**Product:** carton palletizing cell with a six-axis arm

**Who and why**
- Small packing plants stack cartons by hand at the end of one line. They want that heavy, dull job gone without a new hall.

**What it must do**
- Take cartons of 330 x 245 x 168 mm, up to 10 kg, with closed tops. They arrive lengthwise.
- Build eight layers on plastic pallets of 1300 x 1100 x 144 mm, and go on to a second pallet when the first is full.
- Place 6 cartons a minute.
- Carry 20 kg at the arm's flange, gripper included, with the tool upright.

**What it meets**
- Infeed line: rollers 572 mm above the floor, cartons within 60 mm of the middle.
- Tool flange: ISO 9409-1-50-4-M6, as customers own other grippers.
- Supply: 3 x 400 V, 6 kVA, and air at 6 bar. The controller has its own cabinet.
- Plain concrete floor; pallets come and go at the rear.

**Limits**
- Fixed equipment within 4.4 x 3.0 m.
- At most 800 kg without pallets and cartons.
- Dusty indoor packing hall.

**Safety**
- Nobody may reach the moving arm from any side, infeed included (ISO 10218-2, ISO 13855, ISO 13857).
- A trapped person can be freed with the drives off.

**Business**
- 150 cells a year.
- Factory cost up to EUR 30,000, without the cabinet.
- We are a mid-sized machine builder with welding, sheet metal, machining and coating. Regular suppliers offer mouldings, forgings, gears, extrusions, castings of all kinds, printed parts, electronics and drives.

The designer's answer:

All sizes are in mm. The origin is on the floor under the waist axis.

**How far and how high the last carton lies**

1. **Layer.** Three rows of four cartons and a cross row of three make 15 in 990 x 1235, which fits the pallet. With the pallets' centres 950 to either side, the furthest carton's centre is 1404 from the waist.
2. **Height.** Eight layers end at 6 + 144 + 8 x 168 = 1494. The last carton should pass 150 above that. Wrist, gripper and carton hang 571 below the wrist's centre, which must therefore rise to 2215.
3. **Pedestal.** On the floor, the shoulder would be at 420 and the wrist 1795 above it. Links of 830 and 881 give only 1711, so that layout fails even straight up. A pedestal of 810 puts the shoulder at 1229. The worst corner is then 1623 from it, and the arm never has to straighten.
4. **Two bays.** With one pallet, the line would wait for a truck at every change. With two, a full one can wait while the arm fills the other. They flank the pedestal, the conveyor is in front and the rear is open to trucks.

**What each joint must hold**

5. **Torque.** Bought AC servos with brakes drive bought reducers that carry the joints on their own bearings. Ratings are at most motor torque x ratio x 0.8 (cycloidal) or 0.7 (strain wave), capped by the reducer.
   - J1: the payload alone is 20 x 1.826² = 67 kg m². Reaching 150°/s in 0.5 s takes 350 N m, and the links come on top; 490 rated, 1225 peak.
   - J2: the payload is 20 x 9.81 x 1.711 = 336 N m. With the links I estimate 930, against 1000.
   - J3: the payload is 173 N m; about 380 with the forearm, against 412.
   - J4 and J5: 20 kg with its centre 330 from the wrist is 65 N m, against 82 and 69; the hand's own weight, still to be summed, comes on top.
   - J6: turning a carton (0.14 kg m²) up to 360°/s in 0.2 s takes 4.4 N m, against 22.
6. **Link material.** J2 has about 70 N m to spare. Iron weighs 2.6 times as much as aluminium, so every link beyond J2 is A356. Base and turret load no lifting joint. They are ductile iron, which must also take the 35 kN of the J1 stop pin; the pressure in its hole is still to be worked out.
7. **Casting process.** At 150 a year and EUR 30,000 a cell, a die for each link doesn't pay. Sand casting round cores gives hollow links from cheap patterns. It asks for draft, 2.5 of stock on machined faces, and seats that can be milled from few sides.
8. **Long forearm.** The tube turns inside a fixed sleeve, on the J4 reducer and on a ball bearing about 370 further forward. The reducer alone would carry the whole overhang.

**Keeping the lines whole while six joints turn**

9. **Hollow waist.** The J1 motor stands beside the axis and drives through a 23:84 gear pair, so the harness can rise through a 44 bore. The lines that go on loop behind shoulder and elbow. Those for the wrist pass through the hollow J4, and those for J6 and the tool wind once round the J5 trunnion like a clock spring.
10. **Dust.** O-rings, gaskets and lip seals close the gear cases. Covers shut the elbow and wrist. Those at the wrist are printed in PA12, as 150 a year don't pay for moulds.

**A carton always in the same corner**

11. **Skewed rollers.** A pusher would need a cylinder, a valve and a sensor. Rollers skewed by 13° push sideways with tan 13° = 0.23 of the force on the end stop. A PTFE strip there resists with about 0.1, so each carton slides into the corner by itself. At a pitch of 92, at least three rollers carry it.
12. **Vacuum.** Four cups with 66 lips hold 4 x 3421 mm² x 0.08 MPa = 1095 N, eleven times a carton's weight, if the board is airtight.

**Guarding an infeed that has to stay open**

13. **Light curtain or tunnel.** With a stop time of 0.5 s, a curtain must stand 1600 x 0.5 = 800 from the hazard. The gate panels' tips are 310 from a carton in the pick corner. A tunnel needs more than 850, the ISO 13857 distance for openings up to 120, but the conveyor runs only 515 beyond that carton, so it would stand over the customer's line.
14. **Scanners.** Two laser scanners on opposite corners sweep the floor at a height of 300. Their fields reach at least 1600 x 0.5 + 1200 - 0.4 x 300 = 1880 along every way in. A third looks across the infeed at 800. Cartons end at 740 and pass below it, so nothing is muted.
15. **Fence.** Mesh panels close the front and both sides, up to 1700 above the floor. A hand fits through the mesh, so the scanner fields run along its outside too. A 300 N lean would bend a free rear stile by an estimated 100, so each side ends in an anchored 50 x 40 post beside the trucks' way, which gives 10. The left one stands behind its scanner's view. The right one hides from that scanner only ground that the right front scanner sees.
16. **Freeing someone.** A board in the base opens each brake only while its own button and an enable button are both held.

**Frame from stock sections**

17. An 80 x 100 floor beam locates pedestal, conveyor, front posts and pallets. Sawn box section and laser-cut plate need no tools of their own. Most holes that join one frame to another are drilled after welding, to templates, so distortion matters little there. The arm's seat is faced after welding too.

**Making**
- Sand-cast and milled: base, turret and six aluminium links.
- Turned: cable tube, trunnion, tool flange, cable guide, tool adapter, spacer and cup stems. The gears are also hobbed and hardened.
- Laser-cut, some bent: panels, elbow and conveyor covers, combs, skids, guides, feet, brackets, gripper plate.
- Sawn: frame, posts, fence bars, gripper rails, cup holders, stop strip.
- Printed in PA12: belt cover, cable cover, J6 cap.
- From an electronics supplier: brake board.
- Bought: servos, reducers, bearings, seals, belts, rollers, mesh, cups, ejector, sensors, scanners.

**Assembly and service**
1. Weld and coat the frames; screw the pedestal to the beam.
2. Build turret, J1 reducer and base upside down as one waist; add cable tube, harness with its clamp, and connector plate.
3. Set the waist on the pedestal; fit the J1 motor, the J2 drive and the upper arm.
4. Build elbow and forearm, then the wrist, on the bench; screw them on.
5. Take the elbow and cable covers and the upper arm's split cable entries off again, lead the harness on through the arm and refit them. Fill with grease, and zero each axis with a two-pin gauge.
6. Add gripper, conveyor, fence and scanners.
7. In service, the wrist covers come off with M3 screws. Stop pins are renewed after a crash.

**Check against the brief**
- Eight layers, two pallets: met, 1623 of 1711 at the worst corner.
- 20 kg, tool upright: to be tested; the estimated J2 load leaves only 7% to spare.
- 10 kg carton: met by the arm; about 15 kg with the gripper loads J2 with 930 - 5 x 9.81 x 1.711 = 846 of 1000 N m. The grip is open: the board's leakage must be measured and the ejector sized to it.
- 6 cartons a minute: to be tested.
- Infeed height, tool flange, 400 V, air at 6 bar, pallets from the rear: met, with rollers at 547 + 25 = 572, four M6 on a 50 circle, main motors for 400 V, a 6 bar ejector, and guides 1110 apart for 1100 pallets. For another gripper, the collared pin in the tool flange must be pulled out first.
- Cartons up to 60 off the middle, dust: to be tested.
- 6 kVA: to be tested; the motors add up to 7.4 kW but don't peak together. Their draw over a cycle must be worked out and, above 6 kVA, capped in the drives.
- Floor space: met, 3.89 x 2.60 of 4.4 x 3.0 m. The scanner fields need up to about 2 m of clear floor beyond it, which the buyer must still confirm.
- 800 kg: to be tested; estimated at 665 to 715 kg, before the jack prop named below.
- Access: to be tested. The fields are sized to ISO 13855 for a stop in 0.5 s, which isn't measured yet. The fence alone doesn't keep a hand far enough away, through its mesh or over its top.
- Fence strength: to be tested. At the top of a rear post, a 300 N lean gives 300 x 1690³ / (3 x 210,000 x 220,000) = 10 and pulls 300 x 1.7 / 0.142 = 3.6 kN on an M12 anchor. The impact strength of ISO 14120 isn't proven yet.
- Plain concrete floor: open. The anchors must be checked against the slab's strength and thickness, which the buyer has yet to give.
- Freeing by hand: not met. The gears must be turned backwards by hand, and the arm must be propped before the J2 or J3 brake is opened. The cell has no prop yet: before release it must get a hand-worked jack prop that holds and lifts the arm, and a rescue with it must be tried. Still to be worked out are where it bears on upper arm and forearm without slipping, its range of height, and its force: under the elbow of the outstretched arm 930 / 0.83 = 1120 N, and the gears' friction on top.
- Cost: not costed; the parts list must be priced before release. Sand castings, stock sections, printed covers and bought drives serve it.

**Trade-offs I accept**
- No partition parts the bays, so the arm stands still while a pallet is changed. Whether the line can wait that long is a question for the buyer.
- The pedestal limits J2 to 120° forward.
- The infeed line may have only slim legs inside the scanner field; this isn't agreed yet.

design.py (build123d, millimetres) builds the pieces and their assembly, and ends with product, the parts list, where each made piece names the folder of its shop programs. Its other words: bodies: what moves as one, the first standing still; joins: how the copies of a body hold; joints: a tree, each at 0 in the pose drawn; stops: copies that meet at the end of a range; couples: gears, screws, belts and cables; cables: drawn only; order: each copy with the way it comes from, and how far; show: about six seconds of the product at work; stands: false if it is held, hung or bolted down; mounted: what a wall, door or bench holds; yearly: how many are made in a year; spec: the ratings, loads, sizes and flows of such a product; drives: what moves each axis; tools: tool points with their payload. Part 1 of 5:

FILE: design.py
"""Carton palletizing cell: six-axis arm with a vacuum gripper, pedestal, roller conveyor, two pallet stations and fence."""

import math
from bisect import bisect
from functools import cache
from itertools import accumulate
from typing import NamedTuple

from build123d import *


CUT = Mode.SUBTRACT
ON_X, ON_Y, ON_Z = Plane.YZ, Plane.ZX, Plane.XY  # across each axis; their own (u, v) are (y, z), (z, x) and (x, y)
STANDING = (Align.CENTER, Align.CENTER, Align.MIN)
PRESS, SLIDE, FLOAT = 0.012, 0.02, 0.3  # a bearing's inner ring is pressed on a steel shaft by this much; the outer slides into its H7 bore with this play, and stops this far short of the floor
LEAD = 0.8  # lead-in chamfer of seats and spigots
EDGE_BREAK = 0.3  # cut edges that a hand meets are brushed or milled back by this much before they are coated
STOCK = 2.5  # machining allowance of the castings
PITCH = {3: 0.5, 4: 0.7, 5: 0.8, 6: 1.0, 8: 1.25, 10: 1.5, 12: 1.75, 16: 2.0}
CLEAR = {3: 3.4, 4: 4.5, 5: 5.5, 6: 6.6, 8: 9, 10: 11, 12: 13.5, 16: 17.5}
COUNTERBORE = {3: 6.5, 4: 8.2, 5: 9.5, 6: 11, 8: 15, 10: 18, 12: 20, 16: 26}
CAP_HEAD = {3: (5.5, 3, 2.5), 4: (7, 4, 3), 5: (8.5, 5, 4), 6: (10, 6, 5), 8: (13, 8, 6), 10: (16, 10, 8), 12: (18, 12, 10), 16: (24, 16, 14)}  # diameter, height, key
BUTTON_HEAD = {3: (5.7, 1.65, 2), 4: (7.6, 2.2, 2.5), 5: (9.5, 2.75, 3)}
SUNK_HEAD = {4: (8.96, 2.5), 6: (13.44, 4), 8: (17.92, 5)}  # diameter, key
WASHER = {5: (5.3, 10, 1), 6: (6.4, 12, 1.6), 8: (8.4, 16, 1.6), 10: (10.5, 20, 2), 12: (13, 24, 2.5)}  # bore, outside, thickness
TOOTHED = (6.4, 11, 0.7)  # the lock washer of an M6 earth point


# ---------------------------------------------------------------- features


def spigot(bore):
    """The diameter that slides into a bore; large bores are milled, and need more play."""
    return bore - (0.04 if bore <= 100 else 0.08)


def polar(r, angle):
    return r * math.cos(math.radians(angle)), r * math.sin(math.radians(angle))


def circle_of(count, pcd, first=0.0, centre=(0, 0)):
    return [(centre[0] + u, centre[1] + v) for u, v in (polar(pcd / 2, first + 360 * k / count) for k in range(count))]


def corners(u, v, centre=(0, 0)):
    return [(centre[0] + i * u, centre[1] + j * v) for i in (-1, 1) for j in (-1, 1)]


def through(on, point):
    """The plane on, moved to pass through point."""
    return Plane(Vector(point), on.x_dir, on.z_dir)


def disc(on, d, a, b, spots=((0, 0),), mode=Mode.ADD):
    with Locations(*[on.location * Pos(u, v, min(a, b)) for u, v in spots]):
        Cylinder(d / 2, abs(b - a), align=STANDING, mode=mode)


def block(x, y, z, mode=Mode.ADD):
    with Locations((sum(x) / 2, sum(y) / 2, sum(z) / 2)):
        Box(abs(x[1] - x[0]), abs(y[1] - y[0]), abs(z[1] - z[0]), mode=mode)


def outline(*points):
    """A sketch through (u, v) or (u, v, corner radius)."""
    turn = sum(p[0] * q[1] - q[0] * p[1] for p, q in zip(points, points[1:] + points[:1]))
    with BuildSketch() as sketch:
        Polygon(*[p[:2] for p in (points if turn > 0 else points[::-1])], align=None)
        for u, v, r in (p for p in points if len(p) == 3 and p[2]):
            fillet(sketch.vertices().sort_by_distance((u, v, 0))[0], r)
    return sketch.sketch


def pad(u, v, r=0):
    return outline((u[0], v[0], r), (u[1], v[0], r), (u[1], v[1], r), (u[0], v[1], r))


def octagon(u, v, bevel, r=0):
    (a, b), (c, d) = u, v
    return outline(*[(*p, r) for p in ((a + bevel, c), (b - bevel, c), (b, c + bevel), (b, d - bevel), (b - bevel, d), (a + bevel, d), (a, d - bevel), (a, c + bevel))])


def slots(spots, length, width, angle=0):
    with BuildSketch() as sketch:
        with Locations(*spots):
            SlotOverall(length, width, rotation=angle)
    return sketch.sketch


def prism(on, sketch, a, b, mode=Mode.ADD):
    extrude(on.offset(a) * sketch, amount=b - a, dir=on.z_dir, mode=mode)


def blend(on, *stations, ruled=True, mode=Mode.ADD):
    """A loft through (station, sketch)."""
    loft([(on.offset(at) * sketch).face() for at, sketch in stations], ruled=ruled, mode=mode)


def turned(on, profile, mode=Mode.ADD):
    """A revolve of (diameter, station) or (diameter, station, corner radius) about the plane's normal."""
    side = Plane(on.origin, on.x_dir, -on.y_dir)
    revolve(side * outline(*[(p[0] / 2, *p[1:]) for p in profile]), Axis(on.origin, on.z_dir), mode=mode)


def chamfered(profile):
    """A lathe profile whose corners (diameter, station, chamfer) are broken."""
    out = []
    for before, p, after in zip(profile[-1:] + profile, profile, profile[1:] + profile[:1]):
        for q in (before, after) if len(p) == 3 else ():
            k = p[2] / math.hypot((q[0] - p[0]) / 2, q[1] - p[1])
            out.append((round(p[0] + k * (q[0] - p[0]), 3), round(p[1] + k * (q[1] - p[1]), 3)))
        out += [p] * (len(p) == 2)
    return out


def ring(inner, outer, a, b):
    return [(inner, a), (outer, a), (outer, b), (inner, b)]


class Seat(NamedTuple):
    """A machined bore or face, from its mouth down to its floor. keep leaves a spigot standing; a back seat is cut from behind, through a bore of that size."""

    on: Plane
    d: float
    mouth: float
    floor: float
    lead: float = 0
    keep: float = 0
    back: float = 0

    def cut(self):
        way = math.copysign(1, self.floor - self.mouth)
        rim = [(self.d + 2 * self.lead, self.mouth), (self.d, self.mouth + way * self.lead)] if self.lead and not self.keep else [(self.d, self.mouth)]
        hub = [(self.keep, self.mouth + way * self.lead), (self.keep - 2 * self.lead, self.mouth)] if self.lead and self.keep else [(self.keep, self.mouth)]
        turned(self.on, [*rim, (self.d, self.floor), (self.keep, self.floor), *hub], CUT)


class Lead(NamedTuple):
    """The lead-in of a bore that is cut from its other end; way points into the bore."""

    on: Plane
    d: float
    mouth: float
    way: int
    size: float = 0.5

    def cut(self):
        turned(self.on, [(0, self.mouth), (self.d + 2 * self.size, self.mouth), (self.d - 2, self.mouth + self.way * (self.size + 1)), (0, self.mouth + self.way * (self.size + 1))], CUT)


class Screws(NamedTuple):
    """A set of screws along a plane's normal: the heads bear at seat, the thread begins at joint. frame is where the plane's piece lies in the cell."""

    size: int
    length: int
    on: Plane
    spots: list
    seat: float
    joint: float
    frame: Location = Location()
    kind: str = "ISO4762"

    @property
    def way(self):
        return math.copysign(1, self.joint - self.seat)

    @property
    def thread_end(self):
        return self.seat + self.way * math.ceil(self.length + 2 * PITCH[self.size])

    def plane(self, frame):
        """The set's plane, as a piece that lies at frame sees it."""
        return Plane((frame or self.frame).inverse() * self.frame * self.on.location)

    def clear(self, frame=None, sunk=0):
        disc(self.plane(frame), CLEAR[self.size], self.seat - self.way * 0.5, self.joint + self.way * 0.5, self.spots, CUT)
        if sunk:
            disc(self.plane(frame), COUNTERBORE[self.size], self.seat, self.seat - self.way * sunk, self.spots, CUT)

    def countersink(self, below=0):
        """Clearance holes whose cones take the heads, so far below the face."""
        d, face = SUNK_HEAD[self.size][0] + 2 * below, self.seat - self.way * below
        self.clear()
        for spot in self.spots:
            turned(through(self.on, self.on.from_local_coords(spot)), [(0, face), (d, face), (0, face + self.way * d / 2)], CUT)

    def tap(self, frame=None, wall=0):
        """Blind threads with their deeper core holes, or threads right through a wall."""
        disc(self.plane(frame), self.size, self.joint - self.way * 0.5, self.joint + self.way * (wall + 0.5) if wall else self.thread_end, self.spots, CUT)
        if not wall:
            disc(self.plane(frame), round(self.size - PITCH[self.size] + 0.001, 1), self.joint, self.thread_end + self.way * 2 * PITCH[self.size], self.spots, CUT)

    def threads(self, frame=None):
        on = self.plane(frame)
        return [{"male": False, "d": self.size, "pitch": PITCH[self.size], "from": on.from_local_coords((u, v, self.joint)), "to": on.from_local_coords((u, v, self.thread_end))} for u, v in self.spots]

    def copies(self):
        screw = make_screw(self.kind, self.size, self.length)
        return [self.frame * self.on.location * Location((u, v, self.seat), (90 + 90 * self.way, 0, 0)) * screw for u, v in self.spots]


def earth_point(on, spot, face, way, frame=Location()):
    """An M6 screw on a toothed washer, on a face that is masked from the coat; way points out of that face."""
    return Screws(6, 10, on, [spot], face + way * TOOTHED[2], face, frame)


class Stop(NamedTuple):
    """A soft stainless pin, pressed into a reamed hole, with a polyurethane sleeve on its tip. The sleeve takes a touch; in a crash the pin bends at its root. on lies at the hole's mouth and points out of it."""

    on: Plane
    d: int
    length: int
    out: int
    sleeve: int

    @property
    def hole(self):
        """P7, which grips an m6 pin by 0.02 to 0.055."""
        return round(self.d - 0.02, 2)

    def ream(self):
        disc(self.on, self.hole, self.out - self.length - 1, 0.5, mode=CUT)


def zero_hole(on):
    """on lies at the hole's mouth and points out of it."""
    disc(on, ZERO_PIN, -ZERO_DEEP, 3, mode=CUT)


def grease_port(on, wall):
    """A plug's thread, with its core hole right through the wall."""
    disc(on, GREASE_PLUG, 5, -11, mode=CUT)
    disc(on, GREASE_PLUG - GREASE_PITCH, 0, -wall, mode=CUT)


def drop(r, tail, tip):
    """A round outline drawn out to a smaller round end."""
    lean = math.degrees(math.asin((r - tip) / abs(tail))) * math.copysign(1, tail)
    (u, v), (s, t) = polar(r, lean), polar(tip, lean)
    with BuildSketch() as sketch:
        with BuildLine():
            ThreePointArc((u, v), (0, -math.copysign(r, tail)), (-u, v))
            Line((-u, v), (-s, tail + t))
            ThreePointArc((-s, tail + t), (0, tail + math.copysign(tip, tail)), (s, tail + t))
            Line((s, tail + t), (u, v))
        make_face()
    return sketch.sketch


def gear_outline(module, teeth, backlash):
    """Involute teeth of 20 degrees, one of them on +u."""
    pitch, pressure = module * teeth / 2, math.radians(20)
    base, root, tip = pitch * math.cos(pressure), pitch - 1.25 * module, pitch + module
    involute = lambda a: math.tan(a) - a
    half = lambda r: math.degrees((math.pi * module / 2 - backlash) / (2 * pitch) + involute(pressure) - involute(math.acos(min(base / r, 1))))
    radii = [max(root, base) + (tip - max(root, base)) * k for k in (0, 0.2, 0.55, 1)]
    edges = []
    for at in (360 * k / teeth for k in range(teeth)):
        for side in (-1, 1):
            edges.append(Edge.make_spline([Vector(polar(r, at + side * half(r))) for r in radii]))
            if root < base:
                edges.append(Edge.make_line(polar(root, at + side * half(root)), polar(base, at + side * half(root))))
        edges.append(Edge.make_three_point_arc(*[polar(tip, at + side * half(tip)) for side in (-1, 0, 1)]))
        edges.append(Edge.make_three_point_arc(*[polar(root, at + a) for a in (half(root), 180 / teeth, 360 / teeth - half(root))]))
    return Face(Wire(edges))


# ---------------------------------------------------------------- sculpted bodies


def section(x, y0, y1, z0, z1, n, mid, slope):
    """The outline across X at x: y0 to y1 wide at height mid, z0 to z1 high; n is how full it is above and below. Both halves lean in from mid by slope, the draft."""
    y, half, edges = (y0 + y1) / 2, (y1 - y0) / 2, []
    for high, power in zip((z1 - mid, z0 - mid), n):
        lean = min(slope * abs(high), 0.6 * half)
        turns = [k * math.pi / 400 for k in range(401)]
        rise = [abs(math.sin(t)) ** (2 / power) if 0 < k < 400 else 0 for k, t in enumerate(turns)]
        fine = [Vector(x, y + (half - lean * r) * math.copysign(abs(math.cos(t)) ** (2 / power), math.cos(t)), mid + high * r) for t, r in zip(turns, rise)]
        run = [0, *accumulate((b - a).length for a, b in zip(fine, fine[1:]))]
        spots = [(bisect(run, s := run[-1] * k / 12) - 1, s) for k in range(1, 12)]
        points = [fine[0], *(fine[i] + (fine[i + 1] - fine[i]) * ((s - run[i]) / (run[i + 1] - run[i])) for i, s in spots), fine[-1]]
        ways = [Vector(0, -lean, way * high).normalized() * (run[-1] / 12) for way in (1, -1)]
        edges.append(Edge.make_spline(points, ways, parameters=list(range(13)), scale=False))
    return Wire(edges)


def barrel_end(row, depth):
    """Rows that close an end as a barrel about z."""
    x, y0, y1, z0, z1, n, mid = row
    y, out = (y0 + y1) / 2, []
    for f in (0.12, 0.2, 0.3, 0.4, 0.5, 0.6, 0.7, 0.8, 0.87, 0.93, 0.97, 0.99, 1):
        fz = 1 - (1 - f) ** 4 * 1.3
        out.append((x + depth * (1 - math.sqrt(1 - f * f)), y + (y0 - y) * f, y + (y1 - y) * f, mid + (z0 - mid) * fz, mid + (z1 - mid) * fz, n, mid))
    return out


def even(rows):
    """Rows at even steps, on curves that pass through the given ones and never overshoot them."""
    flat = [(*r[:5], *r[5], r[6]) for r in rows]
    steps = [math.hypot(b[0] - a[0], max(abs(v - u) for u, v in zip(a[1:5], b[1:5]))) for a, b in zip(flat, flat[1:])]
    rates = [[(v - u) / h for u, v in zip(a, b)] for a, b, h in zip(flat, flat[1:], steps)]
    slopes = [rates[0], *([2 * p * q / (p + q) if p * q > 0 else 0 for p, q in zip(a, b)] for a, b in zip(rates, rates[1:])), rates[-1]]
    out, count = [], min(max(round(sum(steps) / 15), 20), 40)
    for i in range(count):
        s, k = i * sum(steps) / (count - 1), 0
        while k < len(steps) - 1 and s > steps[k]:
            s, k = s - steps[k], k + 1
        t, h = s / steps[k], steps[k]
        r = [(1 + 2 * t) * (1 - t) ** 2 * a + t * (1 - t) ** 2 * h * p + t * t * (3 - 2 * t) * b + t * t * (t - 1) * h * q for a, b, p, q in zip(flat[k], flat[k + 1], slopes[k], slopes[k + 1])]
        out.append((*r[:5], (r[5], r[6]), r[7]))
    return out


def sculpted(rows, at, wall=0.0, barrels=None, draft=1.5):
    """A smooth solid through rows (x, y0, y1, z0, z1, n, mid), its ends square or closed by barrels of those radii; with wall, the room inside it."""
    rows = [(r[0], r[1] + wall, r[2] - wall, r[3] + wall, r[4] - wall, *r[5:]) for r in rows]
    if barrels:
        first, last = (rows[0][0] + wall, *rows[0][1:]), (rows[-1][0] - wall, *rows[-1][1:])
        rows = barrel_end(first, barrels[0] - wall) + rows[1:-1] + barrel_end(last, wall - barrels[1])[::-1]
    rows = even(rows)
    near = [(rows[max(k - 1, 0)], rows[min(k + 1, len(rows) - 1)]) for k in range(len(rows))]
    steep = [min(math.hypot(1, max(abs(b[1] - a[1]), abs(b[2] - a[2])) / (b[0] - a[0])), 4) for a, b in near]
    return Solid.make_loft([at * section(*r, math.tan(math.radians(draft)) * s) for r, s in zip(rows, steep)])


# ---------------------------------------------------------------- sizes of the arm

PEDESTAL_TOP = 810
SEAT_D, SEAT_DEPTH = 440, 1  # the arm's seat is faced into the pedestal after welding
SHOULDER_OUT, SHOULDER_UP = 115, 420
UPPER_ARM = 830
ELBOW_UP, FOREARM = 100, 875
FLANGE_DOWN = 129

# The joints' centres. Each link is drawn about one of them.
J1 = Pos(0, 0, PEDESTAL_TOP - SEAT_DEPTH)
J2 = J1 * Pos(0, -SHOULDER_OUT, SHOULDER_UP)
J3 = J2 * Pos(0, 0, UPPER_ARM)
J4 = J3 * Pos(0, 0, ELBOW_UP)
WRIST = J4 * Pos(0, -FOREARM, 0)
TOOL = WRIST * Pos(0, 0, -FLANGE_DOWN)


class Servo(NamedTuple):
    """An AC servo with brake and encoder. Its flange is z = 0, the shaft points to -z, plugs and key to +x."""

    frame: int
    body: int
    cap_d: int
    cap: int
    pilot: int
    pilot_high: int
    pcd: int
    screw: int
    flange: int
    shaft_d: int
    shaft: int
    key: int

    @property
    def plugs(self):
        """The mouths of the power plug and, on the large frames, the encoder plug."""
        if self.frame < 100:
            return [(self.frame / 2 - 2, 0, self.body + self.frame / 8 + 0.5)]
        return [(self.frame / 2 + 30, 0, self.body - 45), (self.cap_d / 2 + 34, 0, self.body + self.cap - 22)]

    def screws(self, length, frame):
        return Screws(self.screw, length, ON_Z, circle_of(4, self.pcd, 45), self.flange, 0, frame)


SERVO_J1 = Servo(130, 186, 76, 64, 110, 6, 145, 8, 12, 22, 55, 6)
SERVO_J2 = Servo(130, 168, 96, 62, 110, 6, 145, 8, 12, 22, 55, 6)
SERVO_J3 = Servo(100, 125, 76, 40, 95, 5, 115, 6, 10, 19, 45, 6)
SERVO_60 = Servo(60, 90, 44, 24, 50, 3, 70, 5, 7, 14, 30, 5)  # J4 and J5
SERVO_40 = Servo(40, 78, 28, 22, 30, 3, 46, 4, 5, 8, 25, 3)  # J6
O_CORD, O_DEPTH, O_ROOM, O_GROOVE = 2.5, 2.0, 6.8, 3.175  # O-rings lie in a rebate round a long pilot, or in a face groove
MOTOR_RING, GASKET = 116, 0.3  # the J1 and J2 motors seal on an O-ring of this bore outside the pilot; the J3 and J4 flanges are too narrow for a groove, and have a flat gasket
GREASE_PLUG, GREASE_PITCH = 8, 1  # taper plugs; J1 to J4 each have a way in and a way out for their grease, at J1 to J3 on opposite sides of the reducer
LOOM_D = 25  # the seven lines that go up the arm are clamped on every link
LOOM_LANE, MOTOR_LANES = (-8, -1), [(11, 11, 8), (11, 13, -5), (6, 1, 17), (6, 5, -16)]  # x and y of that loom in the J1 tube; diameter, x and y of the J1 and J2 power and encoder cables

# The stop pins are of A2 steel, which flows at about 550 MPa. At full speed, reach and load:
#   J1, 480 J: the 20 pin (730 Nm) bends 38 degrees on a lever of 21, with 35 kN     J2, 340 J: the 20 pin bends 27 degrees on a lever of 29, with 25 kN
#   J3, 173 J: the 16 pin (375 Nm) bends 26 degrees on a lever of 20, with 19 kN; the elbow's lug bears 36

# Base
FOOT, FOOT_HIGH, FOOT_BEVEL = 320, 20, 14
BASE_HIGH, BASE_TOP_D, BASE_LOW_D, BASE_WALL = 150, 252, 300, 11
BOX_HALF, BOX_BACK, BOX_FLOOR, BOX_TOP = 116, 334, 34, BASE_HIGH - 3
BOX_ROOM = (104, BOX_FLOOR + 9, BASE_HIGH - 13)  # half width, floor, ceiling
BOX_WALL, BOX_WINDOW, WINDOW_R = 16, (98, BOX_FLOOR + 15, BASE_HIGH - 20), 7  # the window is milled, 2.5 or more clear of the board: half width, bottom, top
EARTH_WEB, EARTH_STEP = 30, 9  # a web across the window's corner carries the main earth screw, so far behind the plate
DECK = (90, 110)  # under the J1 output
FOOT_SCREWS = Screws(16, 35, ON_Z, corners(134, 134), FOOT_HIGH - 2, 0, J1)
FOOT_DOWEL, FOOT_HOLE, FOOT_HOLES = 10, 10.2, corners(146, 80)  # two go over the dowels, all four hold the casting on the mill
FOOT_DOWELS = FOOT_HOLES[::3]
PLATE_T = 3.04
PLATE_SCREWS = Screws(5, 12, ON_Y, [(z, x) for z in (BOX_FLOOR + 9, BASE_HIGH - 12) for x in (-100, 0, 100)], BOX_BACK + PLATE_T, BOX_BACK, J1)
SOCKETS = {"power": (92, -62, 40), "signal": (108, 2, 28), "air": (108, 62, 12)}  # height, x, hole
EARTH_SPOT, EARTH_SIZE = (62, -86), 5
EARTH = J1 * ON_Y.location * Pos(*EARTH_SPOT, BOX_BACK)
BASE_EARTH = earth_point(ON_Y, (BOX_WINDOW[2] - 10, 10 - BOX_WINDOW[0]), BOX_BACK - EARTH_STEP, 1, J1)
FOOT_EARTH = earth_point(ON_Z, (147, 106), FOOT_SCREWS.seat, 1, J1)  # a strap goes from here to the pedestal
HARNESS_Y, HARNESS_Z, HARNESS_CLAMP = 95, 48, (71, 30, 58)  # a split clamp on two posts under the deck grips the whole harness
CLAMP_SCREWS = Screws(6, 70, ON_Z, [(-26, HARNESS_Y), (26, HARNESS_Y)], HARNESS_Z - HARNESS_CLAMP[2] / 2, HARNESS_Z + HARNESS_CLAMP[2] / 2, J1)
BOARD_SIZE, BOARD_T, BOARD_GAP = (126, 40), 1.6, 8
BOARD_AT = Plane((30, BOX_BACK - BOARD_GAP - BOARD_T, 72), (-1, 0, 0), (0, 1, 0))
BOARD_HOLES, BOARD_LEADS = corners(59, 16), [(57, -6), (42, -10.5), (-55, -6)]  # supply, brakes, encoder backup
CELL_HOLDER = (-18.7, -8.4)
BUTTONS = [*[(-44 + 14 * k, 12) for k in range(6)], (46, 12)]  # one for each brake, and the enable button
BUTTON_HOLE, BUTTON_HIGH, BUTTON_GAP = 8, 5, 0.4  # a rubber boot closes each hole in the plate, and its plunger stands just off the button

# J1: hollow cycloidal reducer, size 50C
J1_OUT_D, J1_FLANGE_D, J1_PILOT, J1_BORE = 150, 222, 182, 57
J1_FLANGE, J1_TOP = (140, 162), 178
J1_MODULE, J1_TEETH, J1_REDUCER = 2, (23, 84), 32.54
J1_ANGLE = 72.5
J1_MOTOR_AT, J1_MOTOR_SEAT = polar(J1_MODULE * sum(J1_TEETH) / 2, J1_ANGLE), 238
J1_MOTOR = J1 * Pos(*J1_MOTOR_AT, J1_MOTOR_SEAT)
J1_GEAR, J1_BEARING, J1_SEAL = (180, 196), (199, 209), (211, 219)
J1_RACES = (60, 78, 10)
J1_WHEEL_FITS = (J1_RACES[0] + PRESS, 68)  # the seat of its bearing, k5, and its pilot on the reducer's input
J1_OUT_SCREWS = Screws(10, 35, ON_Z, circle_of(9, 112, 20), *DECK, J1)
J1_CASE_SCREWS = Screws(10, 35, ON_Z, circle_of(8, 205, J1_ANGLE + 22.5), *J1_FLANGE, J1)
J1_GEAR_SCREWS = Screws(5, 16, ON_Z, circle_of(6, 84, J1_ANGLE), J1_GEAR[0] + 9, J1_GEAR[0], J1)
J1_MOTOR_SCREWS = SERVO_J1.screws(25, J1_MOTOR)
J1_OUT_RING = 70  # bore of the O-ring between deck and output; the grease presses it against its rebate's wall
TUBE_D, TUBE_BORE, TUBE_PILOT, TUBE_PILOT_TOP, TUBE_TOP = 50, 44, 58, 97, 232
TUBE_SCREWS = Screws(4, 12, ON_Z, circle_of(4, 76, 45), DECK[0] - 5, DECK[0], J1)
J1_STOP_R, J1_WELL = 145, (50, 24, 18)  # on the rear box, its sleeve 6 clear of the turret's skirt; the pin stands in a slot, where it has room to bend
J1_STOP = Stop(through(ON_Z, (0, J1_STOP_R, BASE_HIGH - J1_WELL[2])), 20, 60, J1_WELL[2] + 16, 16)
J1_INLET, INLET_WELL = through(ON_X, (106, 0, 100)), (13, 32)  # the plug lies at the bottom of a well. Grease goes in through the deck, rises through the reducer and leaves at the turret's roof

# Turret
TURRET_LOW, TURRET_RIM, TURRET_ROOF = 153, 196, 212
RING_D, RING_X = 264, (-90, -30)
LIP_D, LIP_X = 226, -120
SHIELD_X = 56
SHOULDER = through(ON_X, (0, -SHOULDER_OUT, SHOULDER_UP))
CLIP_AT, CLIP_BAND, CLIP_ARM = Pos(-84, 66, 290), 2.5, 22  # the loom's clip stands on a post
CLIP_POST = -LOOM_D / 2 - CLIP_BAND
SHOULDER_LOOP = 320  # from that clip to the upper arm the loom loops so far behind J1
CLIP_SCREWS = Screws(6, 16, ON_Z, [(CLIP_ARM, 0)], CLIP_POST + CLIP_BAND, CLIP_POST, J1 * CLIP_AT)

# J2: cycloidal reducer, size 100N
J2_OUT_D, J2_FLANGE_D, J2_PILOT = 150, 208, 170
J2_OUT, J2_FLANGE, J2_BACK, J2_MOTOR_SEAT = -130, (-108, -86), -50, -26
J2_RATIO = 141
J2_MOTOR = J2 * Location(Plane((J2_MOTOR_SEAT, 0, 0), (0, 0, 1), (1, 0, 0)))
J2_WASHERS = J2_OUT - 22
J2_OUT_SCREWS = Screws(12, 40, ON_X, circle_of(9, 108, 10), J2_WASHERS - WASHER[12][2], J2_OUT, J2)
J2_CASE_SCREWS = Screws(8, 35, ON_X, circle_of(12, 192, 15), *J2_FLANGE, J2)
J2_MOTOR_SCREWS = SERVO_J2.screws(25, J2_MOTOR)
J2_RING, J2_WAYS = 75, (8, 60)  # bore of the O-ring between output and arm; the output's three grease ways end inside it: diameter, circle
MOTOR_CLIP = Location(Plane((J2_MOTOR_SEAT - CLIP_POST, -14, SHOULDER_UP), (0, -1, 0), (1, 0, 0)))  # beside the J2 motor, for the four cables of the J1 and J2 motors
CLIPS = [J1 * CLIP_AT, J1 * MOTOR_CLIP]
J2_STOP = Stop(-through(ON_X, (LIP_X + 16, 39 - SHOULDER_OUT, SHOULDER_UP - 137)), 20, 70, 42, 20)  # under the ring

# J3: cycloidal reducer, size 42N
J3_OUT_D, J3_FLANGE_D, J3_PILOT = 112, 159, 126
J3_OUT, J3_FLANGE, J3_BACK, J3_MOTOR_SEAT = -120, (-102, -84), -56, -36
J3_RATIO = 126
J3_MOTOR = J3 * Location(Plane((J3_MOTOR_SEAT + GASKET, 0, 0), (0, 1, 0), (1, 0, 0)))
J3_WASHERS = J3_OUT - 20
J3_OUT_SCREWS = Screws(10, 35, ON_X, circle_of(9, 80, 10), J3_WASHERS - WASHER[10][2], J3_OUT, J3)
J3_CASE_SCREWS = Screws(6, 30, ON_X, circle_of(12, 146, 15), *J3_FLANGE, J3)
J3_MOTOR_SCREWS = SERVO_J3.screws(20, J3_MOTOR)
J3_RING, J3_WAYS = 58, (6, 48)
J3_STOP_R, J3_STOP_ANGLE, J3_STOPS = 103, 250, (-120, 83)  # the pin's place on the upper arm, and the angles at which the elbow's two lugs meet it

# Upper arm. Rows: height over J2, half depth, outer and inner x, fullness of the inner and the outer side
ARM_PARTING, ARM_WALL = -150, 9
ARM_FACES = (-122, -92)  # toward the turret and the elbow
ARM_HUBS = (100, 88)
ARM_ROWS = [
    (-ARM_HUBS[0], ARM_HUBS[0], -213, -126, (7, 7)),
    (90, 107, -218, -126, (7, 4.6)),
    (190, 99, -219, -125, (6, 3.2)),
    (490, 68, -201, -122, (5, 2.8)),
    (640, 60, -189, -116, (5, 2.8)),
    (735, 66, -182, -110, (5, 3)),
    (UPPER_ARM + ARM_HUBS[1] - 4, ARM_HUBS[1] - 4, -176, -106, (6, 3.4)),
]
ARM_ON = Plane((0, 0, 0), (0, 0, 1), (1, 0, 0))
ARM_HOLLOW = (60, 750)  # both ends are solid round their screw pockets
ARM_FACET = [(70, 214), (190, 198), (340, 183), (490, 168), (640, 158), (750, 165)]  # a long facet breaks each outer corner at 45 degrees: height, distance from the middle
J3_BOSS, J3_WELL = through(ON_X, Vector(ARM_FACES[1], *polar(J3_STOP_R, J3_STOP_ANGLE)) + (0, 0, UPPER_ARM)), (32, 16)  # the pin stands in a well, where it has room to bend
J3_STOP = Stop(J3_BOSS.offset(-J3_WELL[1]), 16, 65, J3_WELL[1] + 20, 18)
ARM_PORTS = [through(ON_Y, mouth) for mouth in ((-160, 104, 200), (-151, 66, 670))]  # the harness enters and leaves at the back
ARM_PORT_D, ARM_PAD, ENTRY_T = 46, (84, 56), 12  # the J3 motor's plugs pass; a split entry is then screwed on each pad
ENTRY_SCREWS = Screws(5, 20, ON_Z, [(-33, 0), (33, 0)], ENTRY_T, 0)
FIXTURE_HOLE, ARM_FIXTURE = 6.6, [(side * 6.5, z) for z in (106, UPPER_ARM - 94) for side in (-1, 1)]  # holes in the pockets' floors hold the casting on the mill
ARM_EYE, ARM_EYES = 8, [(-180, 24), (-152, 730)]  # threads for lifting eyes in the front: x, height

# Elbow, about J3
BARREL_D, BARREL_X, SHROUD_D = 174, (-90, -15), 138
ELBOW_X, ELBOW_Z, ELBOW_FRONT, ELBOW_WALL = (-84, 76), (26, 169), -205, 6
ELBOW_SLOPE = 55
ELBOW_BACK = Plane((0, *polar(89, ELBOW_SLOPE)), (1, 0, 0), (0, *polar(1, ELBOW_SLOPE)))  # the sloping rear face
ELBOW_COVER_SCREWS = Screws(4, 10, ELBOW_BACK, [(-68, 6), (-12, 6), (63, 6), (-42, -140), (36, -140)], PLATE_T, 0, J3, "ISO7380")
ELBOW_FACED = pad((-130, 120), (-190, 24))  # the cover's seat ends short of the J3 lug
ELBOW_NOTCH, NOTCH_DEEP = (2, 44), 15  # the harness enters under the cover, through a rubber clamp
ELBOW_LINES, LINE_DEEP = {38: 7, 29: 6, 21: 5, 14: 4, 7: 6}, 6.5  # place and diameter of each line there

# J4: spur pair and hollow strain wave reducer, size 25. The forearm tube turns inside the housing's sleeve, on the reducer and on a bearing at the wrist.
# Tube and housing each stand on their own finished face and spigot while their other end is cut, which keeps the four seats in line to 0.05
J4_HOUSING, J4_HOUSING_EDGE, J4_FACE = ((-71, 71), (-79, 71)), 3, -230
J4_OUT_D, J4_PILOT, J4_FLANGE_D, J4_SPIGOT, J4_SHAFT, J4_BORE = 86, 46, 110, 112, 38, 26
J4_OUT, J4_FLANGE, J4_SHAFT_END, J4_BULKHEAD = -223, (-200, -188), -174, (-160, -150)
J4_MODULE, J4_TEETH, J4_REDUCER = 1.5, (25, 35), 80
J4_ANGLE = -80
J4_MOTOR_AT = polar(J4_MODULE * sum(J4_TEETH) / 2, J4_ANGLE)
J4_MOTOR = J4 * Location(Plane((J4_MOTOR_AT[1], J4_BULKHEAD[1] + GASKET, J4_MOTOR_AT[0]), (1, 0, 0), (0, 1, 0)))
J4_WHEEL = (-180, -166)
J4_SEAL, J4_INPUT_END = (J4_BORE - 2, 32, 4), J4_OUT + 4  # the seal turns with the reducer's input, on the cable guide
J4_BEARING = (80, 100, 10)  # its inner ring is set on the milled aluminium seat in retaining compound
J4_GROOVE_OFF = (4.5, 3.5)  # one O-ring goes round the spigot and the pinion's bore, so far from each
GUIDE_SEAT = J4_BORE + 2
J4_HOUSING_SCREWS = Screws(8, 40, ON_Y, corners(51, 51), J4_FACE, ELBOW_FRONT, J4, "ISO10642")
J4_CASE_SCREWS = Screws(4, 20, ON_Y, circle_of(8, 100, 22.5), *J4_FLANGE[::-1], J4)
J4_WASHERS = J4_OUT - 14
J4_OUT_SCREWS = Screws(5, 25, ON_Y, circle_of(8, 55, 22.5), J4_WASHERS - WASHER[5][2], J4_OUT, J4)  # reached through the tube with a driver 450 long
J4_WHEEL_SCREWS = Screws(3, 12, ON_Y, circle_of(6, 32.4, J4_ANGLE + 30), J4_WHEEL[1], J4_SHAFT_END, J4)
J4_MOTOR_SCREWS = SERVO_60.screws(16, J4_MOTOR)  # reached under the elbow cover with a driver 300 long

# Forearm tube and fork
SLEEVE_D, SLEEVE_WALL, COLLAR_D, COLLAR = 112, 6, 140, 55
FOREARM_D, FOREARM_WALL, FOREARM_MOUTH = 77, 5, 40
FORK_BACK, FORK_PILOT = 225, 100
COLLAR_FACE = FORK_BACK - FOREARM
COLLAR_BACK = COLLAR_FACE + COLLAR
SLEEVE_END = COLLAR_BACK + 2  # the running gap
J4_BEARING_Y = SLEEVE_END + 1
COLLAR_SCREWS = Screws(5, 65, ON_Y, circle_of(8, 126, 22.5), FORK_BACK + COLLAR + WASHER[5][2], FORK_BACK, WRIST)
DOWEL, COLLAR_DOWEL = (6, 14), (60, 0)
FORK_X, FORK_GAP, FORK_CROTCH = (-72, 60), (-54, 48), 136
HUB_D, BODY_HALF = 124, 38
FORK_ROWS = [(8, -70, 58, 57, 7), (70, -71, 58, 63, 5), (130, -71, 59, 71, 3.6), (185, -71, 66, 72, 2.8), (FORK_BACK + STOCK, -69, 69, 69, 2)]  # y, left, right, half height, fullness
LEFT_CHEEK, RIGHT_CHEEK = (62, 216, 58, 26), (60, 176, 48, 40)  # radius at the hub, back, half height and corner radius there
BELT_COVER = [(0, LEFT_CHEEK), (7, (61, 211, 52, 36)), (16, (58, 204, 36, 33)), (22, (53, 197, 26, 24)), (25, (46, 184, 18, 16))]  # outlines from its rim outward
BELT_REBATE, BELT_BOSS = (54, 205, 46, 28), 11  # the room inside its rim, for the heads of the reducer's screws, and the bosses round its own
CABLE_COVER = [(0, RIGHT_CHEEK), (6, (59, 175, 47, 39)), (11.5, (56, 171, 44, 36)), (14, (50, 163, 37, 30))]
CABLE_ROOM = (FORK_GAP[1] + 5, FORK_X[1] + CABLE_COVER[2][0])  # between the right cheek and its cover
WRIST_LINES = {5: (62.2, 27), 4: (57.5, 16), 6: (68, 8)}  # diameter: x and z of each line where it passes the clamp
WRIST_CLAMP, J6_PLUG = (78, 90), (93, 125)
FORK_ON = Plane((0, 0, 0), (0, 1, 0), (0, 0, 1))

# J5: belt and flat strain wave reducer, size 25
J5_OUT_D, J5_FLANGE_D, J5_PILOT = 67, 108, 88
J5_OUT, J5_FLANGE = -36, (-72, -62)
J5_REDUCER = 80
PULLEY_TEETH, BELT_PITCH, BELT_X, BELT_T = 20, 5, (-87.5, -78.5), 1.7
PULLEY_D = round(PULLEY_TEETH * BELT_PITCH / math.pi - 1.14, 1)
J5_CENTRES, J5_PLATE_X, J5_PLATE_T = 175, -60, 6.35
J5_MOTOR = WRIST * Location(Plane((J5_PLATE_X, J5_CENTRES, 0), (0, 1, 0), (1, 0, 0)))
J5_WASHERS = J5_OUT + 7
J5_OUT_SCREWS = Screws(6, 20, ON_X, circle_of(8, 41, 22.5), J5_WASHERS + WASHER[6][2], J5_OUT, WRIST)
J5_CASE_SCREWS = Screws(4, 20, ON_X, circle_of(8, 99, 22.5), *J5_FLANGE, WRIST)
J5_MOTOR_SCREWS = SERVO_60.screws(12, J5_MOTOR)
J5_PLATE_SCREWS = Screws(4, 14, ON_X, corners(16, 40, (J5_CENTRES, 0)), J5_PLATE_X - J5_PLATE_T, J5_PLATE_X, WRIST)
J5_BEARING = (45, 58, 7)
TRUNNION_PILOT, TRUNNION_BORE = 60, 34
TRUNNION_SCREWS = Screws(4, 12, ON_X, circle_of(4, 72, 45), FORK_GAP[1] + 5, FORK_GAP[1], WRIST, "ISO7380")
BELT_COVER_SCREWS = Screws(3, 10, ON_X, [(-58, 0), (0, 58), (0, -58), (95, 51), (95, -51), (180, 53), (180, -53)], FORK_X[0] - 4, FORK_X[0], WRIST)
CABLE_COVER_SCREWS = Screws(3, 10, ON_X, [(-53, 0), (20, 52), (20, -52), (120, 45), (120, -45)], FORK_X[1] + 4, FORK_X[1], WRIST)

# J6: strain wave gearbox, size 17
NOSE, NOSE_BEVEL, NOSE_END, CAP_END = (46, 50), 19, -92, -112
J6_OUT_D, J6_FLANGE_D, J6_PILOT = 46, 79, 60
J6_MOTOR_SEAT, J6_FLANGE, J6_OUT = -58, (-100, NOSE_END), -114
J6_RATIO = 100
J6_MOTOR = WRIST * Location(Plane((0, 0, J6_MOTOR_SEAT), (0, 1, 0), (0, 0, 1)))
J6_CASE_SCREWS = Screws(4, 16, ON_Z, circle_of(6, 70, 30), *J6_FLANGE, WRIST)
J6_MOTOR_SCREWS = SERVO_40.screws(12, J6_MOTOR)
CAP_SCREWS = Screws(3, 20, ON_Z, corners(22, 41), CAP_END + 6, NOSE_END, WRIST)
TOOL_PORT = (-22, 17, 18)  # height, x, hole for air and the tool lead

# Tool flange, ISO 9409-1-50-4-M6
FLANGE_D, FLANGE_RECESS, FLANGE_DOWEL = 63, 31.5, (25, 0)
FLANGE_SCREWS = Screws(4, 12, ON_Z, circle_of(8, 24), 11, J6_OUT + FLANGE_DOWN, TOOL)

# Zero of the axes: a reamed hole on either side of each joint's seam. At zero a gauge with two sliding pins enters both
ZERO_PIN, ZERO_DEEP, ZERO_PITCH, J5_ZERO = 4, 4, 40, 225
ZEROS = {
    "Base": [through(ON_X, (BASE_TOP_D / 2 + 1.5, 0, BASE_HIGH - ZERO_PITCH / 2))],
    "Turret": [through(ON_X, (BASE_TOP_D / 2, 0, BASE_HIGH + ZERO_PITCH / 2)), through(ON_Y, (LIP_X + ZERO_PITCH / 2, LIP_D / 2 - SHOULDER_OUT + 0.5, SHOULDER_UP))],
    "Upper arm": [through(ON_Y, (LIP_X - ZERO_PITCH / 2, ARM_HUBS[0] - 0.5, 0)), through(ON_Y, (BARREL_X[0] + 12 - ZERO_PITCH, ARM_HUBS[1], UPPER_ARM))],
    "Elbow housing": [through(ON_Y, (BARREL_X[0] + 12, BARREL_D / 2, 0))],
    "J4 housing": [-through(ON_Z, (0, SLEEVE_END + ZERO_PITCH / 2, -SLEEVE_D / 2))],
    "Forearm tube": [-through(ON_Z, (0, SLEEVE_END - ZERO_PITCH / 2, -COLLAR_D / 2))],
    "Wrist fork": [Plane((FORK_GAP[0] - 2, *polar(HUB_D / 2, J5_ZERO)), (1, 0, 0), (0, *polar(1, J5_ZERO)))],
    "Tilting body": [Plane((FORK_GAP[0] - 2 + ZERO_PITCH, *polar(HUB_D / 2, J5_ZERO)), (1, 0, 0), (0, *polar(1, J5_ZERO))), through(ON_Y, (0, NOSE[1], NOSE_END + 10))],
    "Tool flange": [through(ON_Y, (0, FLANGE_D / 2, NOSE_END + 10 - ZERO_PITCH + FLANGE_DOWN))],
}

# Gripper, about the flange's face
ADAPTER_D, ADAPTER = 90, 11
ADAPTER_SCREWS = Screws(6, 12, ON_Z, circle_of(4, 50, 45), 6.5 - ADAPTER, 0, TOOL)
SPACER, SPACER_D, SPACER_BORE, SPACER_PILOT, SPACER_FOOT, SPACER_RIMS = 156, 56, 32, 36, 100, (8, 12)
SPACER_SCREWS = Screws(6, 16, ON_Z, circle_of(4, 74), -ADAPTER - SPACER_RIMS[0], -ADAPTER, TOOL)
SPACER_DOWEL, PLATE_DOWELS = polar(37, 45), [polar(40, angle) for angle in (22.5, 157.5)]  # the gripper goes on one way only
DIAMOND_D, DIAMOND_LAND, DIAMOND_ANGLE = 5.99, 1.8, 60  # a spigot or one round dowel centres each piece of the tool, and a diamond pin clocks it: its g6 head, the width of its two lands, the angle between its flats
DIAMOND_SHANK, DIAMOND_COLLAR, DIAMOND_RECESS = 6.016, (8, 1.5), (8.5, 1.7)  # its p6 shank is pressed into an H7 hole, and its collar is shut in a recess between the two pieces
GRIP_PLATE, GRIP_T = (148, 200), 7.94
GRIP_UNDER = -SPACER - GRIP_T
GRIP_SCREWS = Screws(6, 20, ON_Z, circle_of(4, 80, 45), GRIP_UNDER, -SPACER, TOOL, "ISO10642")  # flush, so that the ejector lies flat on the plate
RAIL, RAIL_LONG = 24, 296
CUP_X, CUP_Y, CUP_D, CUP_HIGH = 70, 100, 86, 38
RAIL_WASHER = (5.3, 15, 2)  # bridges the slot
RAIL_SCREWS = Screws(5, 20, ON_Z, corners(CUP_X - 5, 78), RAIL_WASHER[2] - SPACER, GRIP_UNDER, TOOL, "ISO7380")
HOLDER_WIDE, HOLDER_Y, HOLDER_Z = 40, (-14, 42), (-16, 32)  # about the cup's axis and the rail's underside
HOLDER_BOLTS, HOLDER_SLOT, HOLDER_STEP = (14, 34), RAIL + 0.1, (4, RAIL - 2)
STEM, STEM_D, STEM_BORE, STEM_PORT, STEM_FLAT = 32, 26, 4.2, -16, 16
STEM_THREAD, STEM_STUD, STEM_NECK = 12, 15, (9.4, 3)  # M12 at both ends, with its relief
HOLDER_LEVEL = GRIP_UNDER - RAIL
STEM_TOP = HOLDER_LEVEL + HOLDER_Z[0]
CUP_LIP = STEM_TOP - STEM - CUP_HIGH
HOLDERS = [TOOL * Location((x, y, HOLDER_LEVEL), (0, 0, 0 if y > 0 else 180)) for x, y in corners(CUP_X, CUP_Y)]
STEMS = [TOOL * Location((x, y, STEM_TOP), (0, 0, 0 if x > 0 else 180)) for x, y in corners(CUP_X, CUP_Y)]
HOLDER_SCREWS = Screws(5, 40, ON_X, [(y, RAIL / 2) for y in HOLDER_BOLTS], HOLDER_WIDE / 2, -RAIL / 2)
EJECTOR = ((-22, 38), (-106, 70), (GRIP_UNDER - 44, GRIP_UNDER))
EJECTOR_SCREWS = Screws(4, 16, ON_Z, [(8, -70), (8, 60)], -SPACER, GRIP_UNDER, TOOL, "ISO7380")

# ---------------------------------------------------------------- sizes of the cell


class Tube(NamedTuple):
    """A length of box section along z, about its middle, or of solid bar if it has no wall; mitred ends leave the +x side the long one."""

    w: float
    h: float
    wall: float
    length: float
    mitred: bool = False

    def add(self):
        half = self.length / 2
        prism(ON_Z, pad((-self.w / 2, self.w / 2), (-self.h / 2, self.h / 2), 2 * self.wall), -half, half)
        if self.wall:
            prism(ON_Z, pad((self.wall - self.w / 2, self.w / 2 - self.wall), (self.wall - self.h / 2, self.h / 2 - self.wall), self.wall), -half, half, CUT)
        for side in (-1, 1) if self.mitred else ():
            split(bisect_by=Plane((0, 0, side * (half - self.w / 2)), z_dir=(1, 0, -side)))


def along_x(x, y, z):
    return Location(Plane((x, y, z), (0, 1, 0), (1, 0, 0)))

def along_y(x, y, z):
    return Location(Plane((x, y, z), (1, 0, 0), (0, 1, 0)))


SIDES = (-1, 1)
SKIN_T, END_T, FOOT_T, COMB_T, JOINT_T, TOP_T = 1.9, 4.76, 6.35, 9.53, 12.7, 19.05

# Floor frame
BEAM_Y, BEAM = -700, Tube(80, 100, 4, 3470)
BEAM_AT, BEAM_FRONT, BEAM_BACK = along_x(0, BEAM_Y, BEAM.h / 2), BEAM_Y - BEAM.w / 2, BEAM_Y + BEAM.w / 2
RUNNER, RUNNER_X, RUNNER_FRONT = Tube(150, 100, 4, 1067), 225, BEAM_BACK + JOINT_T
RUNNERS = [along_y(side * RUNNER_X, RUNNER_FRONT + RUNNER.length / 2, RUNNER.h / 2) for side in SIDES]
RUNNER_ANCHORS, RUNNER_ACCESS = (-340, 340), 26  # M12 floor anchors, tightened through the upper wall once the pedestal is shimmed level
ANCHOR_PLATE, ANCHOR_SET_BACK = (130, 240), 10  # each bears on a thick plate, welded into the runner's mouth, which takes its 3 kN of an emergency stop to the side walls and the leg
ANCHORS = [Location((at.position.X, at.position.Y + y, RUNNER.wall), (0, 0, 180 * (y < 0))) for y in RUNNER_ANCHORS for at in RUNNERS]
RUNNER_ENDS = [Pos(side * RUNNER_X, BEAM_BACK, RUNNER.h / 2) for side in SIDES]
RUNNER_SCREWS = Screws(10, 16, ON_Y, corners(25, 25), -BEAM.wall, 0)  # the pedestal is a weldment of its own, screwed to the beam from inside it; both are drilled after welding, to one template
SADDLE, SADDLE_X = (60, 6, 90), 445  # leg, wall, length
RUNNER_EARTH, BEAM_EARTH = earth_point(ON_Z, (272, -300), RUNNER.h, 1), earth_point(ON_Z, (360, BEAM_Y - 10), BEAM.h, 1)

# Pedestal
PEDESTAL_HALF, PEDESTAL_Y, PEDESTAL_NOSE = 245, (-588, RUNNER_FRONT + RUNNER.length), (-655, 690)
LEG = Tube(80, 80, 4, PEDESTAL_TOP - TOP_T - RUNNER.h)
LEG_X, LEG_YS = PEDESTAL_HALF - SKIN_T - LEG.w / 2, (PEDESTAL_Y[0] + 42, 0, PEDESTAL_Y[1] - SKIN_T - LEG.h / 2)
LEG_MID, LEG_HOLES = RUNNER.h + LEG.length / 2, (-260, 260)
LEGS = [Location((side * LEG_X, y, LEG_MID), (0, 0, 45 - 45 * side)) for side in SIDES for y in LEG_YS]
SIDE_PANEL_SCREWS = [Screws(4, 8, ON_X, [(y, LEG_MID + z) for y in LEG_YS for z in LEG_HOLES], side * PEDESTAL_HALF, side * (PEDESTAL_HALF - SKIN_T), kind="ISO7380") for side in SIDES]
REAR_PANEL_SCREWS = Screws(4, 8, ON_Y, [(LEG_MID + z, side * LEG_X) for side in SIDES for z in LEG_HOLES], PEDESTAL_Y[1], PEDESTAL_Y[1] - SKIN_T, kind="ISO7380")
FRONT_PANEL_SCREWS = Screws(4, 8, ON_Z, [(side * 200, -632) for side in SIDES], RUNNER.h + SKIN_T, RUNNER.h, kind="ISO7380")
LIGHT, LIGHT_Y, LIGHT_HOLE = (410, 32, 12), -572, 8
LIGHT_SCREWS = Screws(4, 16, ON_Z, [(side * 190, LIGHT_Y) for side in SIDES], PEDESTAL_TOP + SKIN_T + 5, PEDESTAL_TOP)
TOP_FIXTURE = [(side * 60, 280) for side in SIDES]  # under the base's rear box, holes hold the pedestal on the gantry machine
TOP_EARTH = earth_point(ON_Z, (182, 60), 0, 1, J1)
PANEL_HOLE, GROMMET_HOLE = 5.5, 30  # the panels' screw holes are wide, for a welded frame
CELL_PORT = (200, 0)  # height and x of the cable hole in front and of the socket at the back

# Conveyor
CONVEYOR = Pos(18, -1095, 0)
CONVEYOR_HALF = 280
SIDE_TUBE, LOW_TUBE, SIDE_TOP = Tube(40, 100, 4, 850), Tube(40, 120, 3, 850), 580
CONVEYOR_END, CONVEYOR_LOW = SIDE_TUBE.length / 2, SIDE_TOP - SIDE_TUBE.h - LOW_TUBE.h
HALVES = [CONVEYOR, CONVEYOR * Rot(0, 0, 180)]  # the roller bed is the same when turned end for end
SIDE_TUBE_AT = along_y(-CONVEYOR_HALF - SIDE_TUBE.w / 2, 0, SIDE_TOP - SIDE_TUBE.h / 2)
LOW_X, LEG_ROWS = (-310, 290), (295, -5)
CROSS_TUBE = Tube(40, 40, 3, LOW_X[1] - LOW_X[0] - LOW_TUBE.w)
LOW_TUBES = [CONVEYOR * along_y(x, 0, CONVEYOR_LOW + LOW_TUBE.h / 2) for x in LOW_X]
LOW_SCREWS = Screws(5, 8, ON_X, [(y, CONVEYOR_LOW + 14) for y in (-350, -260, -170)], LOW_X[0] - LOW_TUBE.w / 2 - WASHER[5][2], LOW_X[0] - LOW_TUBE.w / 2, CONVEYOR)  # for the tie to the infeed line
BOND_SCREWS = earth_point(ON_X, (100, SIDE_TOP - 80), -CONVEYOR_HALF - SIDE_TUBE.w, -1, CONVEYOR)
CONVEYOR_STRUT = Tube(60, 60, 6, 410)
CONVEYOR_STRUTS = [along_y(CONVEYOR.position.X + x, BEAM_FRONT - CONVEYOR_STRUT.length / 2, CONVEYOR_STRUT.h / 2) for x in LOW_X]
CONVEYOR_LEG = Tube(40, 40, 3, CONVEYOR_LOW - CONVEYOR_STRUT.h - FOOT_T)
CONVEYOR_FEET = [CONVEYOR * Pos(x, y, CONVEYOR_STRUT.h) for x in LOW_X for y in LEG_ROWS]
LEG_FOOT = (50, 88)
LEG_FOOT_SCREWS = Screws(6, 16, ON_Z, [(0, -33), (0, 33)], FOOT_T, 0)  # feet and struts are drilled after welding, to one template
ROLLER_D, ROLLER_Z, ROLLER_PITCH, ROLLERS, SKEW = 50, 547, 92, 8, 13
ROLLER_HALF, SHORT_HALF, AXLE_D, AXLE_OUT = 268, 60, 13, 17
AXLE_FLATS, AXLE_SLOT = 11, 15.4  # the axles end in hexagons, which lie on a flat in the combs
KEEPER, KEEPER_GAP = (40, 14), 0.5  # a bar clamps each end of the motor roller's axle, and takes its torque
KEEPER_SCREWS = Screws(4, 25, ON_Z, [(0, -13), (0, 13)], KEEPER[1], -KEEPER_GAP)
ROLLER_GAP, STAGGER = polar(ROLLER_PITCH, SKEW)
GROOVES, GROOVE_ROOT, BELT_D = (236, 236 + STAGGER), 38.4, 5  # under the right cover
ROLLER_AXIS = Vector(polar(1, -SKEW))
COVER_X, COVER_LIP = (-274, -215), 30  # inner edges of the left and the right cover, each seen as the left one
GUIDE_LIP = 24  # the right cover is turned down between the rollers, and the cartons run along it
COVER_SCREWS = Screws(4, 8, ON_X, [(y, SIDE_TOP - 17) for y in (-350, 0, 350)], -CONVEYOR_HALF - SIDE_TUBE.w - SKIN_T, -CONVEYOR_HALF - SIDE_TUBE.w, CONVEYOR, "ISO7380")
TRANSFER_X, TRANSFER_Z, TRANSFER_R, CLINCH_HOLE = (-118, 187), (488, 568), 3, 6.4
TRANSFER_SCREWS = Screws(5, 10, ON_Y, [(520, x) for x in (-20, 90)], -CONVEYOR_END - END_T, -CONVEYOR_END, CONVEYOR)
STRIP_X, STRIP_Z, STRIP_T, STRIP_SUNK = (-90, 210), (SIDE_TOP - 3, SIDE_TOP + 22), 5, 0.5  # a PTFE strip on the rear end stops the carton
STOP_Y = CONVEYOR_END - STRIP_T
STRIP_SCREWS = Screws(4, 10, ON_Y, [(sum(STRIP_Z) / 2, sum(STRIP_X) / 2 + 120 * k) for k in (-1, 0, 1)], STOP_Y + STRIP_SUNK, CONVEYOR_END, CONVEYOR, "ISO10642")


def roller_at(k):
    return Location(Plane((0, ((ROLLERS - 1) / 2 - k) * ROLLER_PITCH, ROLLER_Z), (0, 0, 1), ROLLER_AXIS))


def axle_y(k, x):
    """Where the axis of roller k crosses x."""
    return roller_at(k).position.Y - x * math.tan(math.radians(SKEW))


def keeper_at(k, side):
    x = side * (CONVEYOR_HALF - COMB_T / 2)
    return Pos(x, axle_y(k, x), ROLLER_Z + AXLE_FLATS / 2)


# The skewed rollers square each carton in the corner of right cover and stop strip, and it is picked there. The infeed line delivers within 60 of the middle.
# They push it sideways with 0.23 of its force on the strip, against a friction of 0.1: one that lands 22 short of the corner slides there in 0.7 s.
EYE_X, END_TUBE_Y = -COVER_X[1] - 7, CONVEYOR_END - CROSS_TUBE.w / 2
EYE = Location((EYE_X, END_TUBE_Y, CONVEYOR_LOW + CROSS_TUBE.h), (0, 0, 180))
EYE_SCREWS = Screws(3, 20, ON_Z, [(-18, 0), (18, 0)], 15, 0)
CROSS_TUBES = [CONVEYOR * along_x(sum(LOW_X) / 2, y, CONVEYOR_LOW + CROSS_TUBE.h / 2) for y in (END_TUBE_Y, LEG_ROWS[1], -END_TUBE_Y)]
KEEPERS = [CONVEYOR * keeper_at(0, side) for side in SIDES]
ROLLER_PLACES = [CONVEYOR * roller_at(k) for k in range(ROLLERS)]
SHORT_PLACES = [half * roller_at(ROLLERS) * Pos(0, 0, SHORT_HALF - ROLLER_HALF) for half in HALVES]
ROUND_BELTS = [at * Location((0, 0, GROOVES[1]), (0, 0, 90)) for at in ROLLER_PLACES[:-1]]
LEAD_HOLE = 14  # the rearmost roller has a motor inside; its lead goes into the side tube and out again below
LEAD_PORTS = [through(ON_X, (-CONVEYOR_HALF, axle_y(0, -CONVEYOR_HALF), z)) for z in (ROLLER_Z, ROLLER_Z - 44)]

# Fence. Each front post is screwed to its strut, which takes the loads across the fence. Its anchor holes are marked through the foot and drilled before the panels are hung.
# The rear posts are set against the side panels, and take a lean on their own longer feet.
FENCE_Y, POST_XS = -1040, (-1700, -750, 750, 1700)
POST, POST_FOOT, ANCHOR_HOLE = Tube(50, 40, 5, 1690), (100, 50, COMB_T), 9
POSTS = [Pos(x, FENCE_Y, POST_FOOT[2] + POST.length / 2) for x in POST_XS]
POST_BACK = FENCE_Y + POST.h / 2
STRUT = Tube(40, 60, 3, BEAM_FRONT - POST_BACK - FOOT_T)
STRUT_ENDS, STRUT_PLATE = [Pos(x, POST_BACK, 0) for x in POST_XS], (15, BEAM.h - 1)
STRUT_SCREWS = Screws(8, 12, ON_Y, [(90, side * 9) for side in SIDES], FOOT_T, 0)
BAR, PANEL_LOW, PANEL_HIGH = 20, BEAM.h, 1600
PANEL_WIDE = {"front": POST_XS[3] - POST_XS[2] - POST.w, "gate": 380, "side": 1860}
STILE = Tube(BAR, BAR, 2, PANEL_HIGH, True)
SIDE_BAR = STILE._replace(wall=0)  # the side panels are twice as long as the front ones, so their rails are solid
FENCE_RAILS = {kind: (SIDE_BAR if kind == "side" else STILE)._replace(length=wide) for kind, wide in PANEL_WIDE.items()}
MESH, WIRE, TWIN_WIRES = (110, 100), 3, (730, -70)  # the wires at the top and the middle are doubled
PANEL_MID, PANEL_BOLTS, BARRIER_Z = PANEL_LOW + PANEL_HIGH / 2, (-500, 500), -200
GATE_ANGLE, GATE_KNEE, GATE_GAP = 38, (-POST.w / 2, -POST.h / 2), 12
REAR_FOOT = (160, 60)  # for two M12 floor anchors

# Each panel's frame has its origin in the middle of the edge at its post, x along the panel and z up, or down on the left gate panel.
GATE_POSTS = [Location((side * POST_XS[2], FENCE_Y, PANEL_MID), (0, 90 - 90 * side, 0)) for side in SIDES]
GATE_WING = Location((*GATE_KNEE, 0), (0, 0, 180 + GATE_ANGLE))
PANELS = {
    "front": [Location((side * (POST_XS[2] + POST.w / 2), FENCE_Y, PANEL_MID), (0, 0, 90 - 90 * side)) for side in SIDES],
    "gate": [post * GATE_WING * Pos(GATE_GAP, BAR / 2, 0) for post in GATE_POSTS],
    "side": [Location((side * (POST_XS[3] + BAR / 2), POST_BACK, PANEL_MID), (0, 0, 90)) for side in SIDES],
}
NEAR_STILE = Location((BAR / 2, 0, 0), (0, 0, 180))
FAR_STILE = {kind: Pos(wide - BAR / 2, 0, 0) for kind, wide in PANEL_WIDE.items()}
BOLTED_STILES = [*[at * NEAR_STILE for at in PANELS["front"] + PANELS["side"]], *[at * FAR_STILE[kind] for kind in ("front", "side") for at in PANELS[kind]]]
REAR_POSTS = [Pos(side * POST_XS[3], POST_BACK + PANEL_WIDE["side"] + POST.h / 2, POSTS[0].position.Z) for side in SIDES]  # 5 clear of the right front scanner's view along the fence
STILE_SCREWS = Screws(5, 8, ON_X, [(0, z) for z in PANEL_BOLTS], BAR / 2 - STILE.wall, BAR / 2)  # their heads lie inside the stile
BRACKET_SCREWS = Screws(5, 12, ON_X, [(2, z) for z in (-18, 18)], -POST.w / 2 - FOOT_T, -POST.w / 2)
BRACKETS = [post * Pos(0, 0, z) for post in GATE_POSTS for z in PANEL_BOLTS]
BARRIERS = [Location((at.position.X, at.position.Y, PANEL_MID + BARRIER_Z), (0, 0, 90 * side)) for at, side in zip(REAR_POSTS, SIDES)]
BARRIER_SCREWS = Screws(5, 60, ON_Y, [(-20, 0), (20, 0)], -POST.w / 2, POST.w / 2)  # right through the rear post

# Two safety scanners on anchored stands outside the fence, where no stack shades them: one at the left rear corner for the rear and the left side, one at the right front corner for the right side and the front with the infeed
SCAN_PLANE, SCANNER, SCANNER_PORT = 300, (112, 111, (-40, 30, 111)), (70, 22)  # width, depth and heights; height and hole of its plug
STANDS = [Location((x, y, SCAN_PLANE), (0, 0, turn)) for x, y, turn in ((-1790, 910, 45), (1790, -1350, -135))]
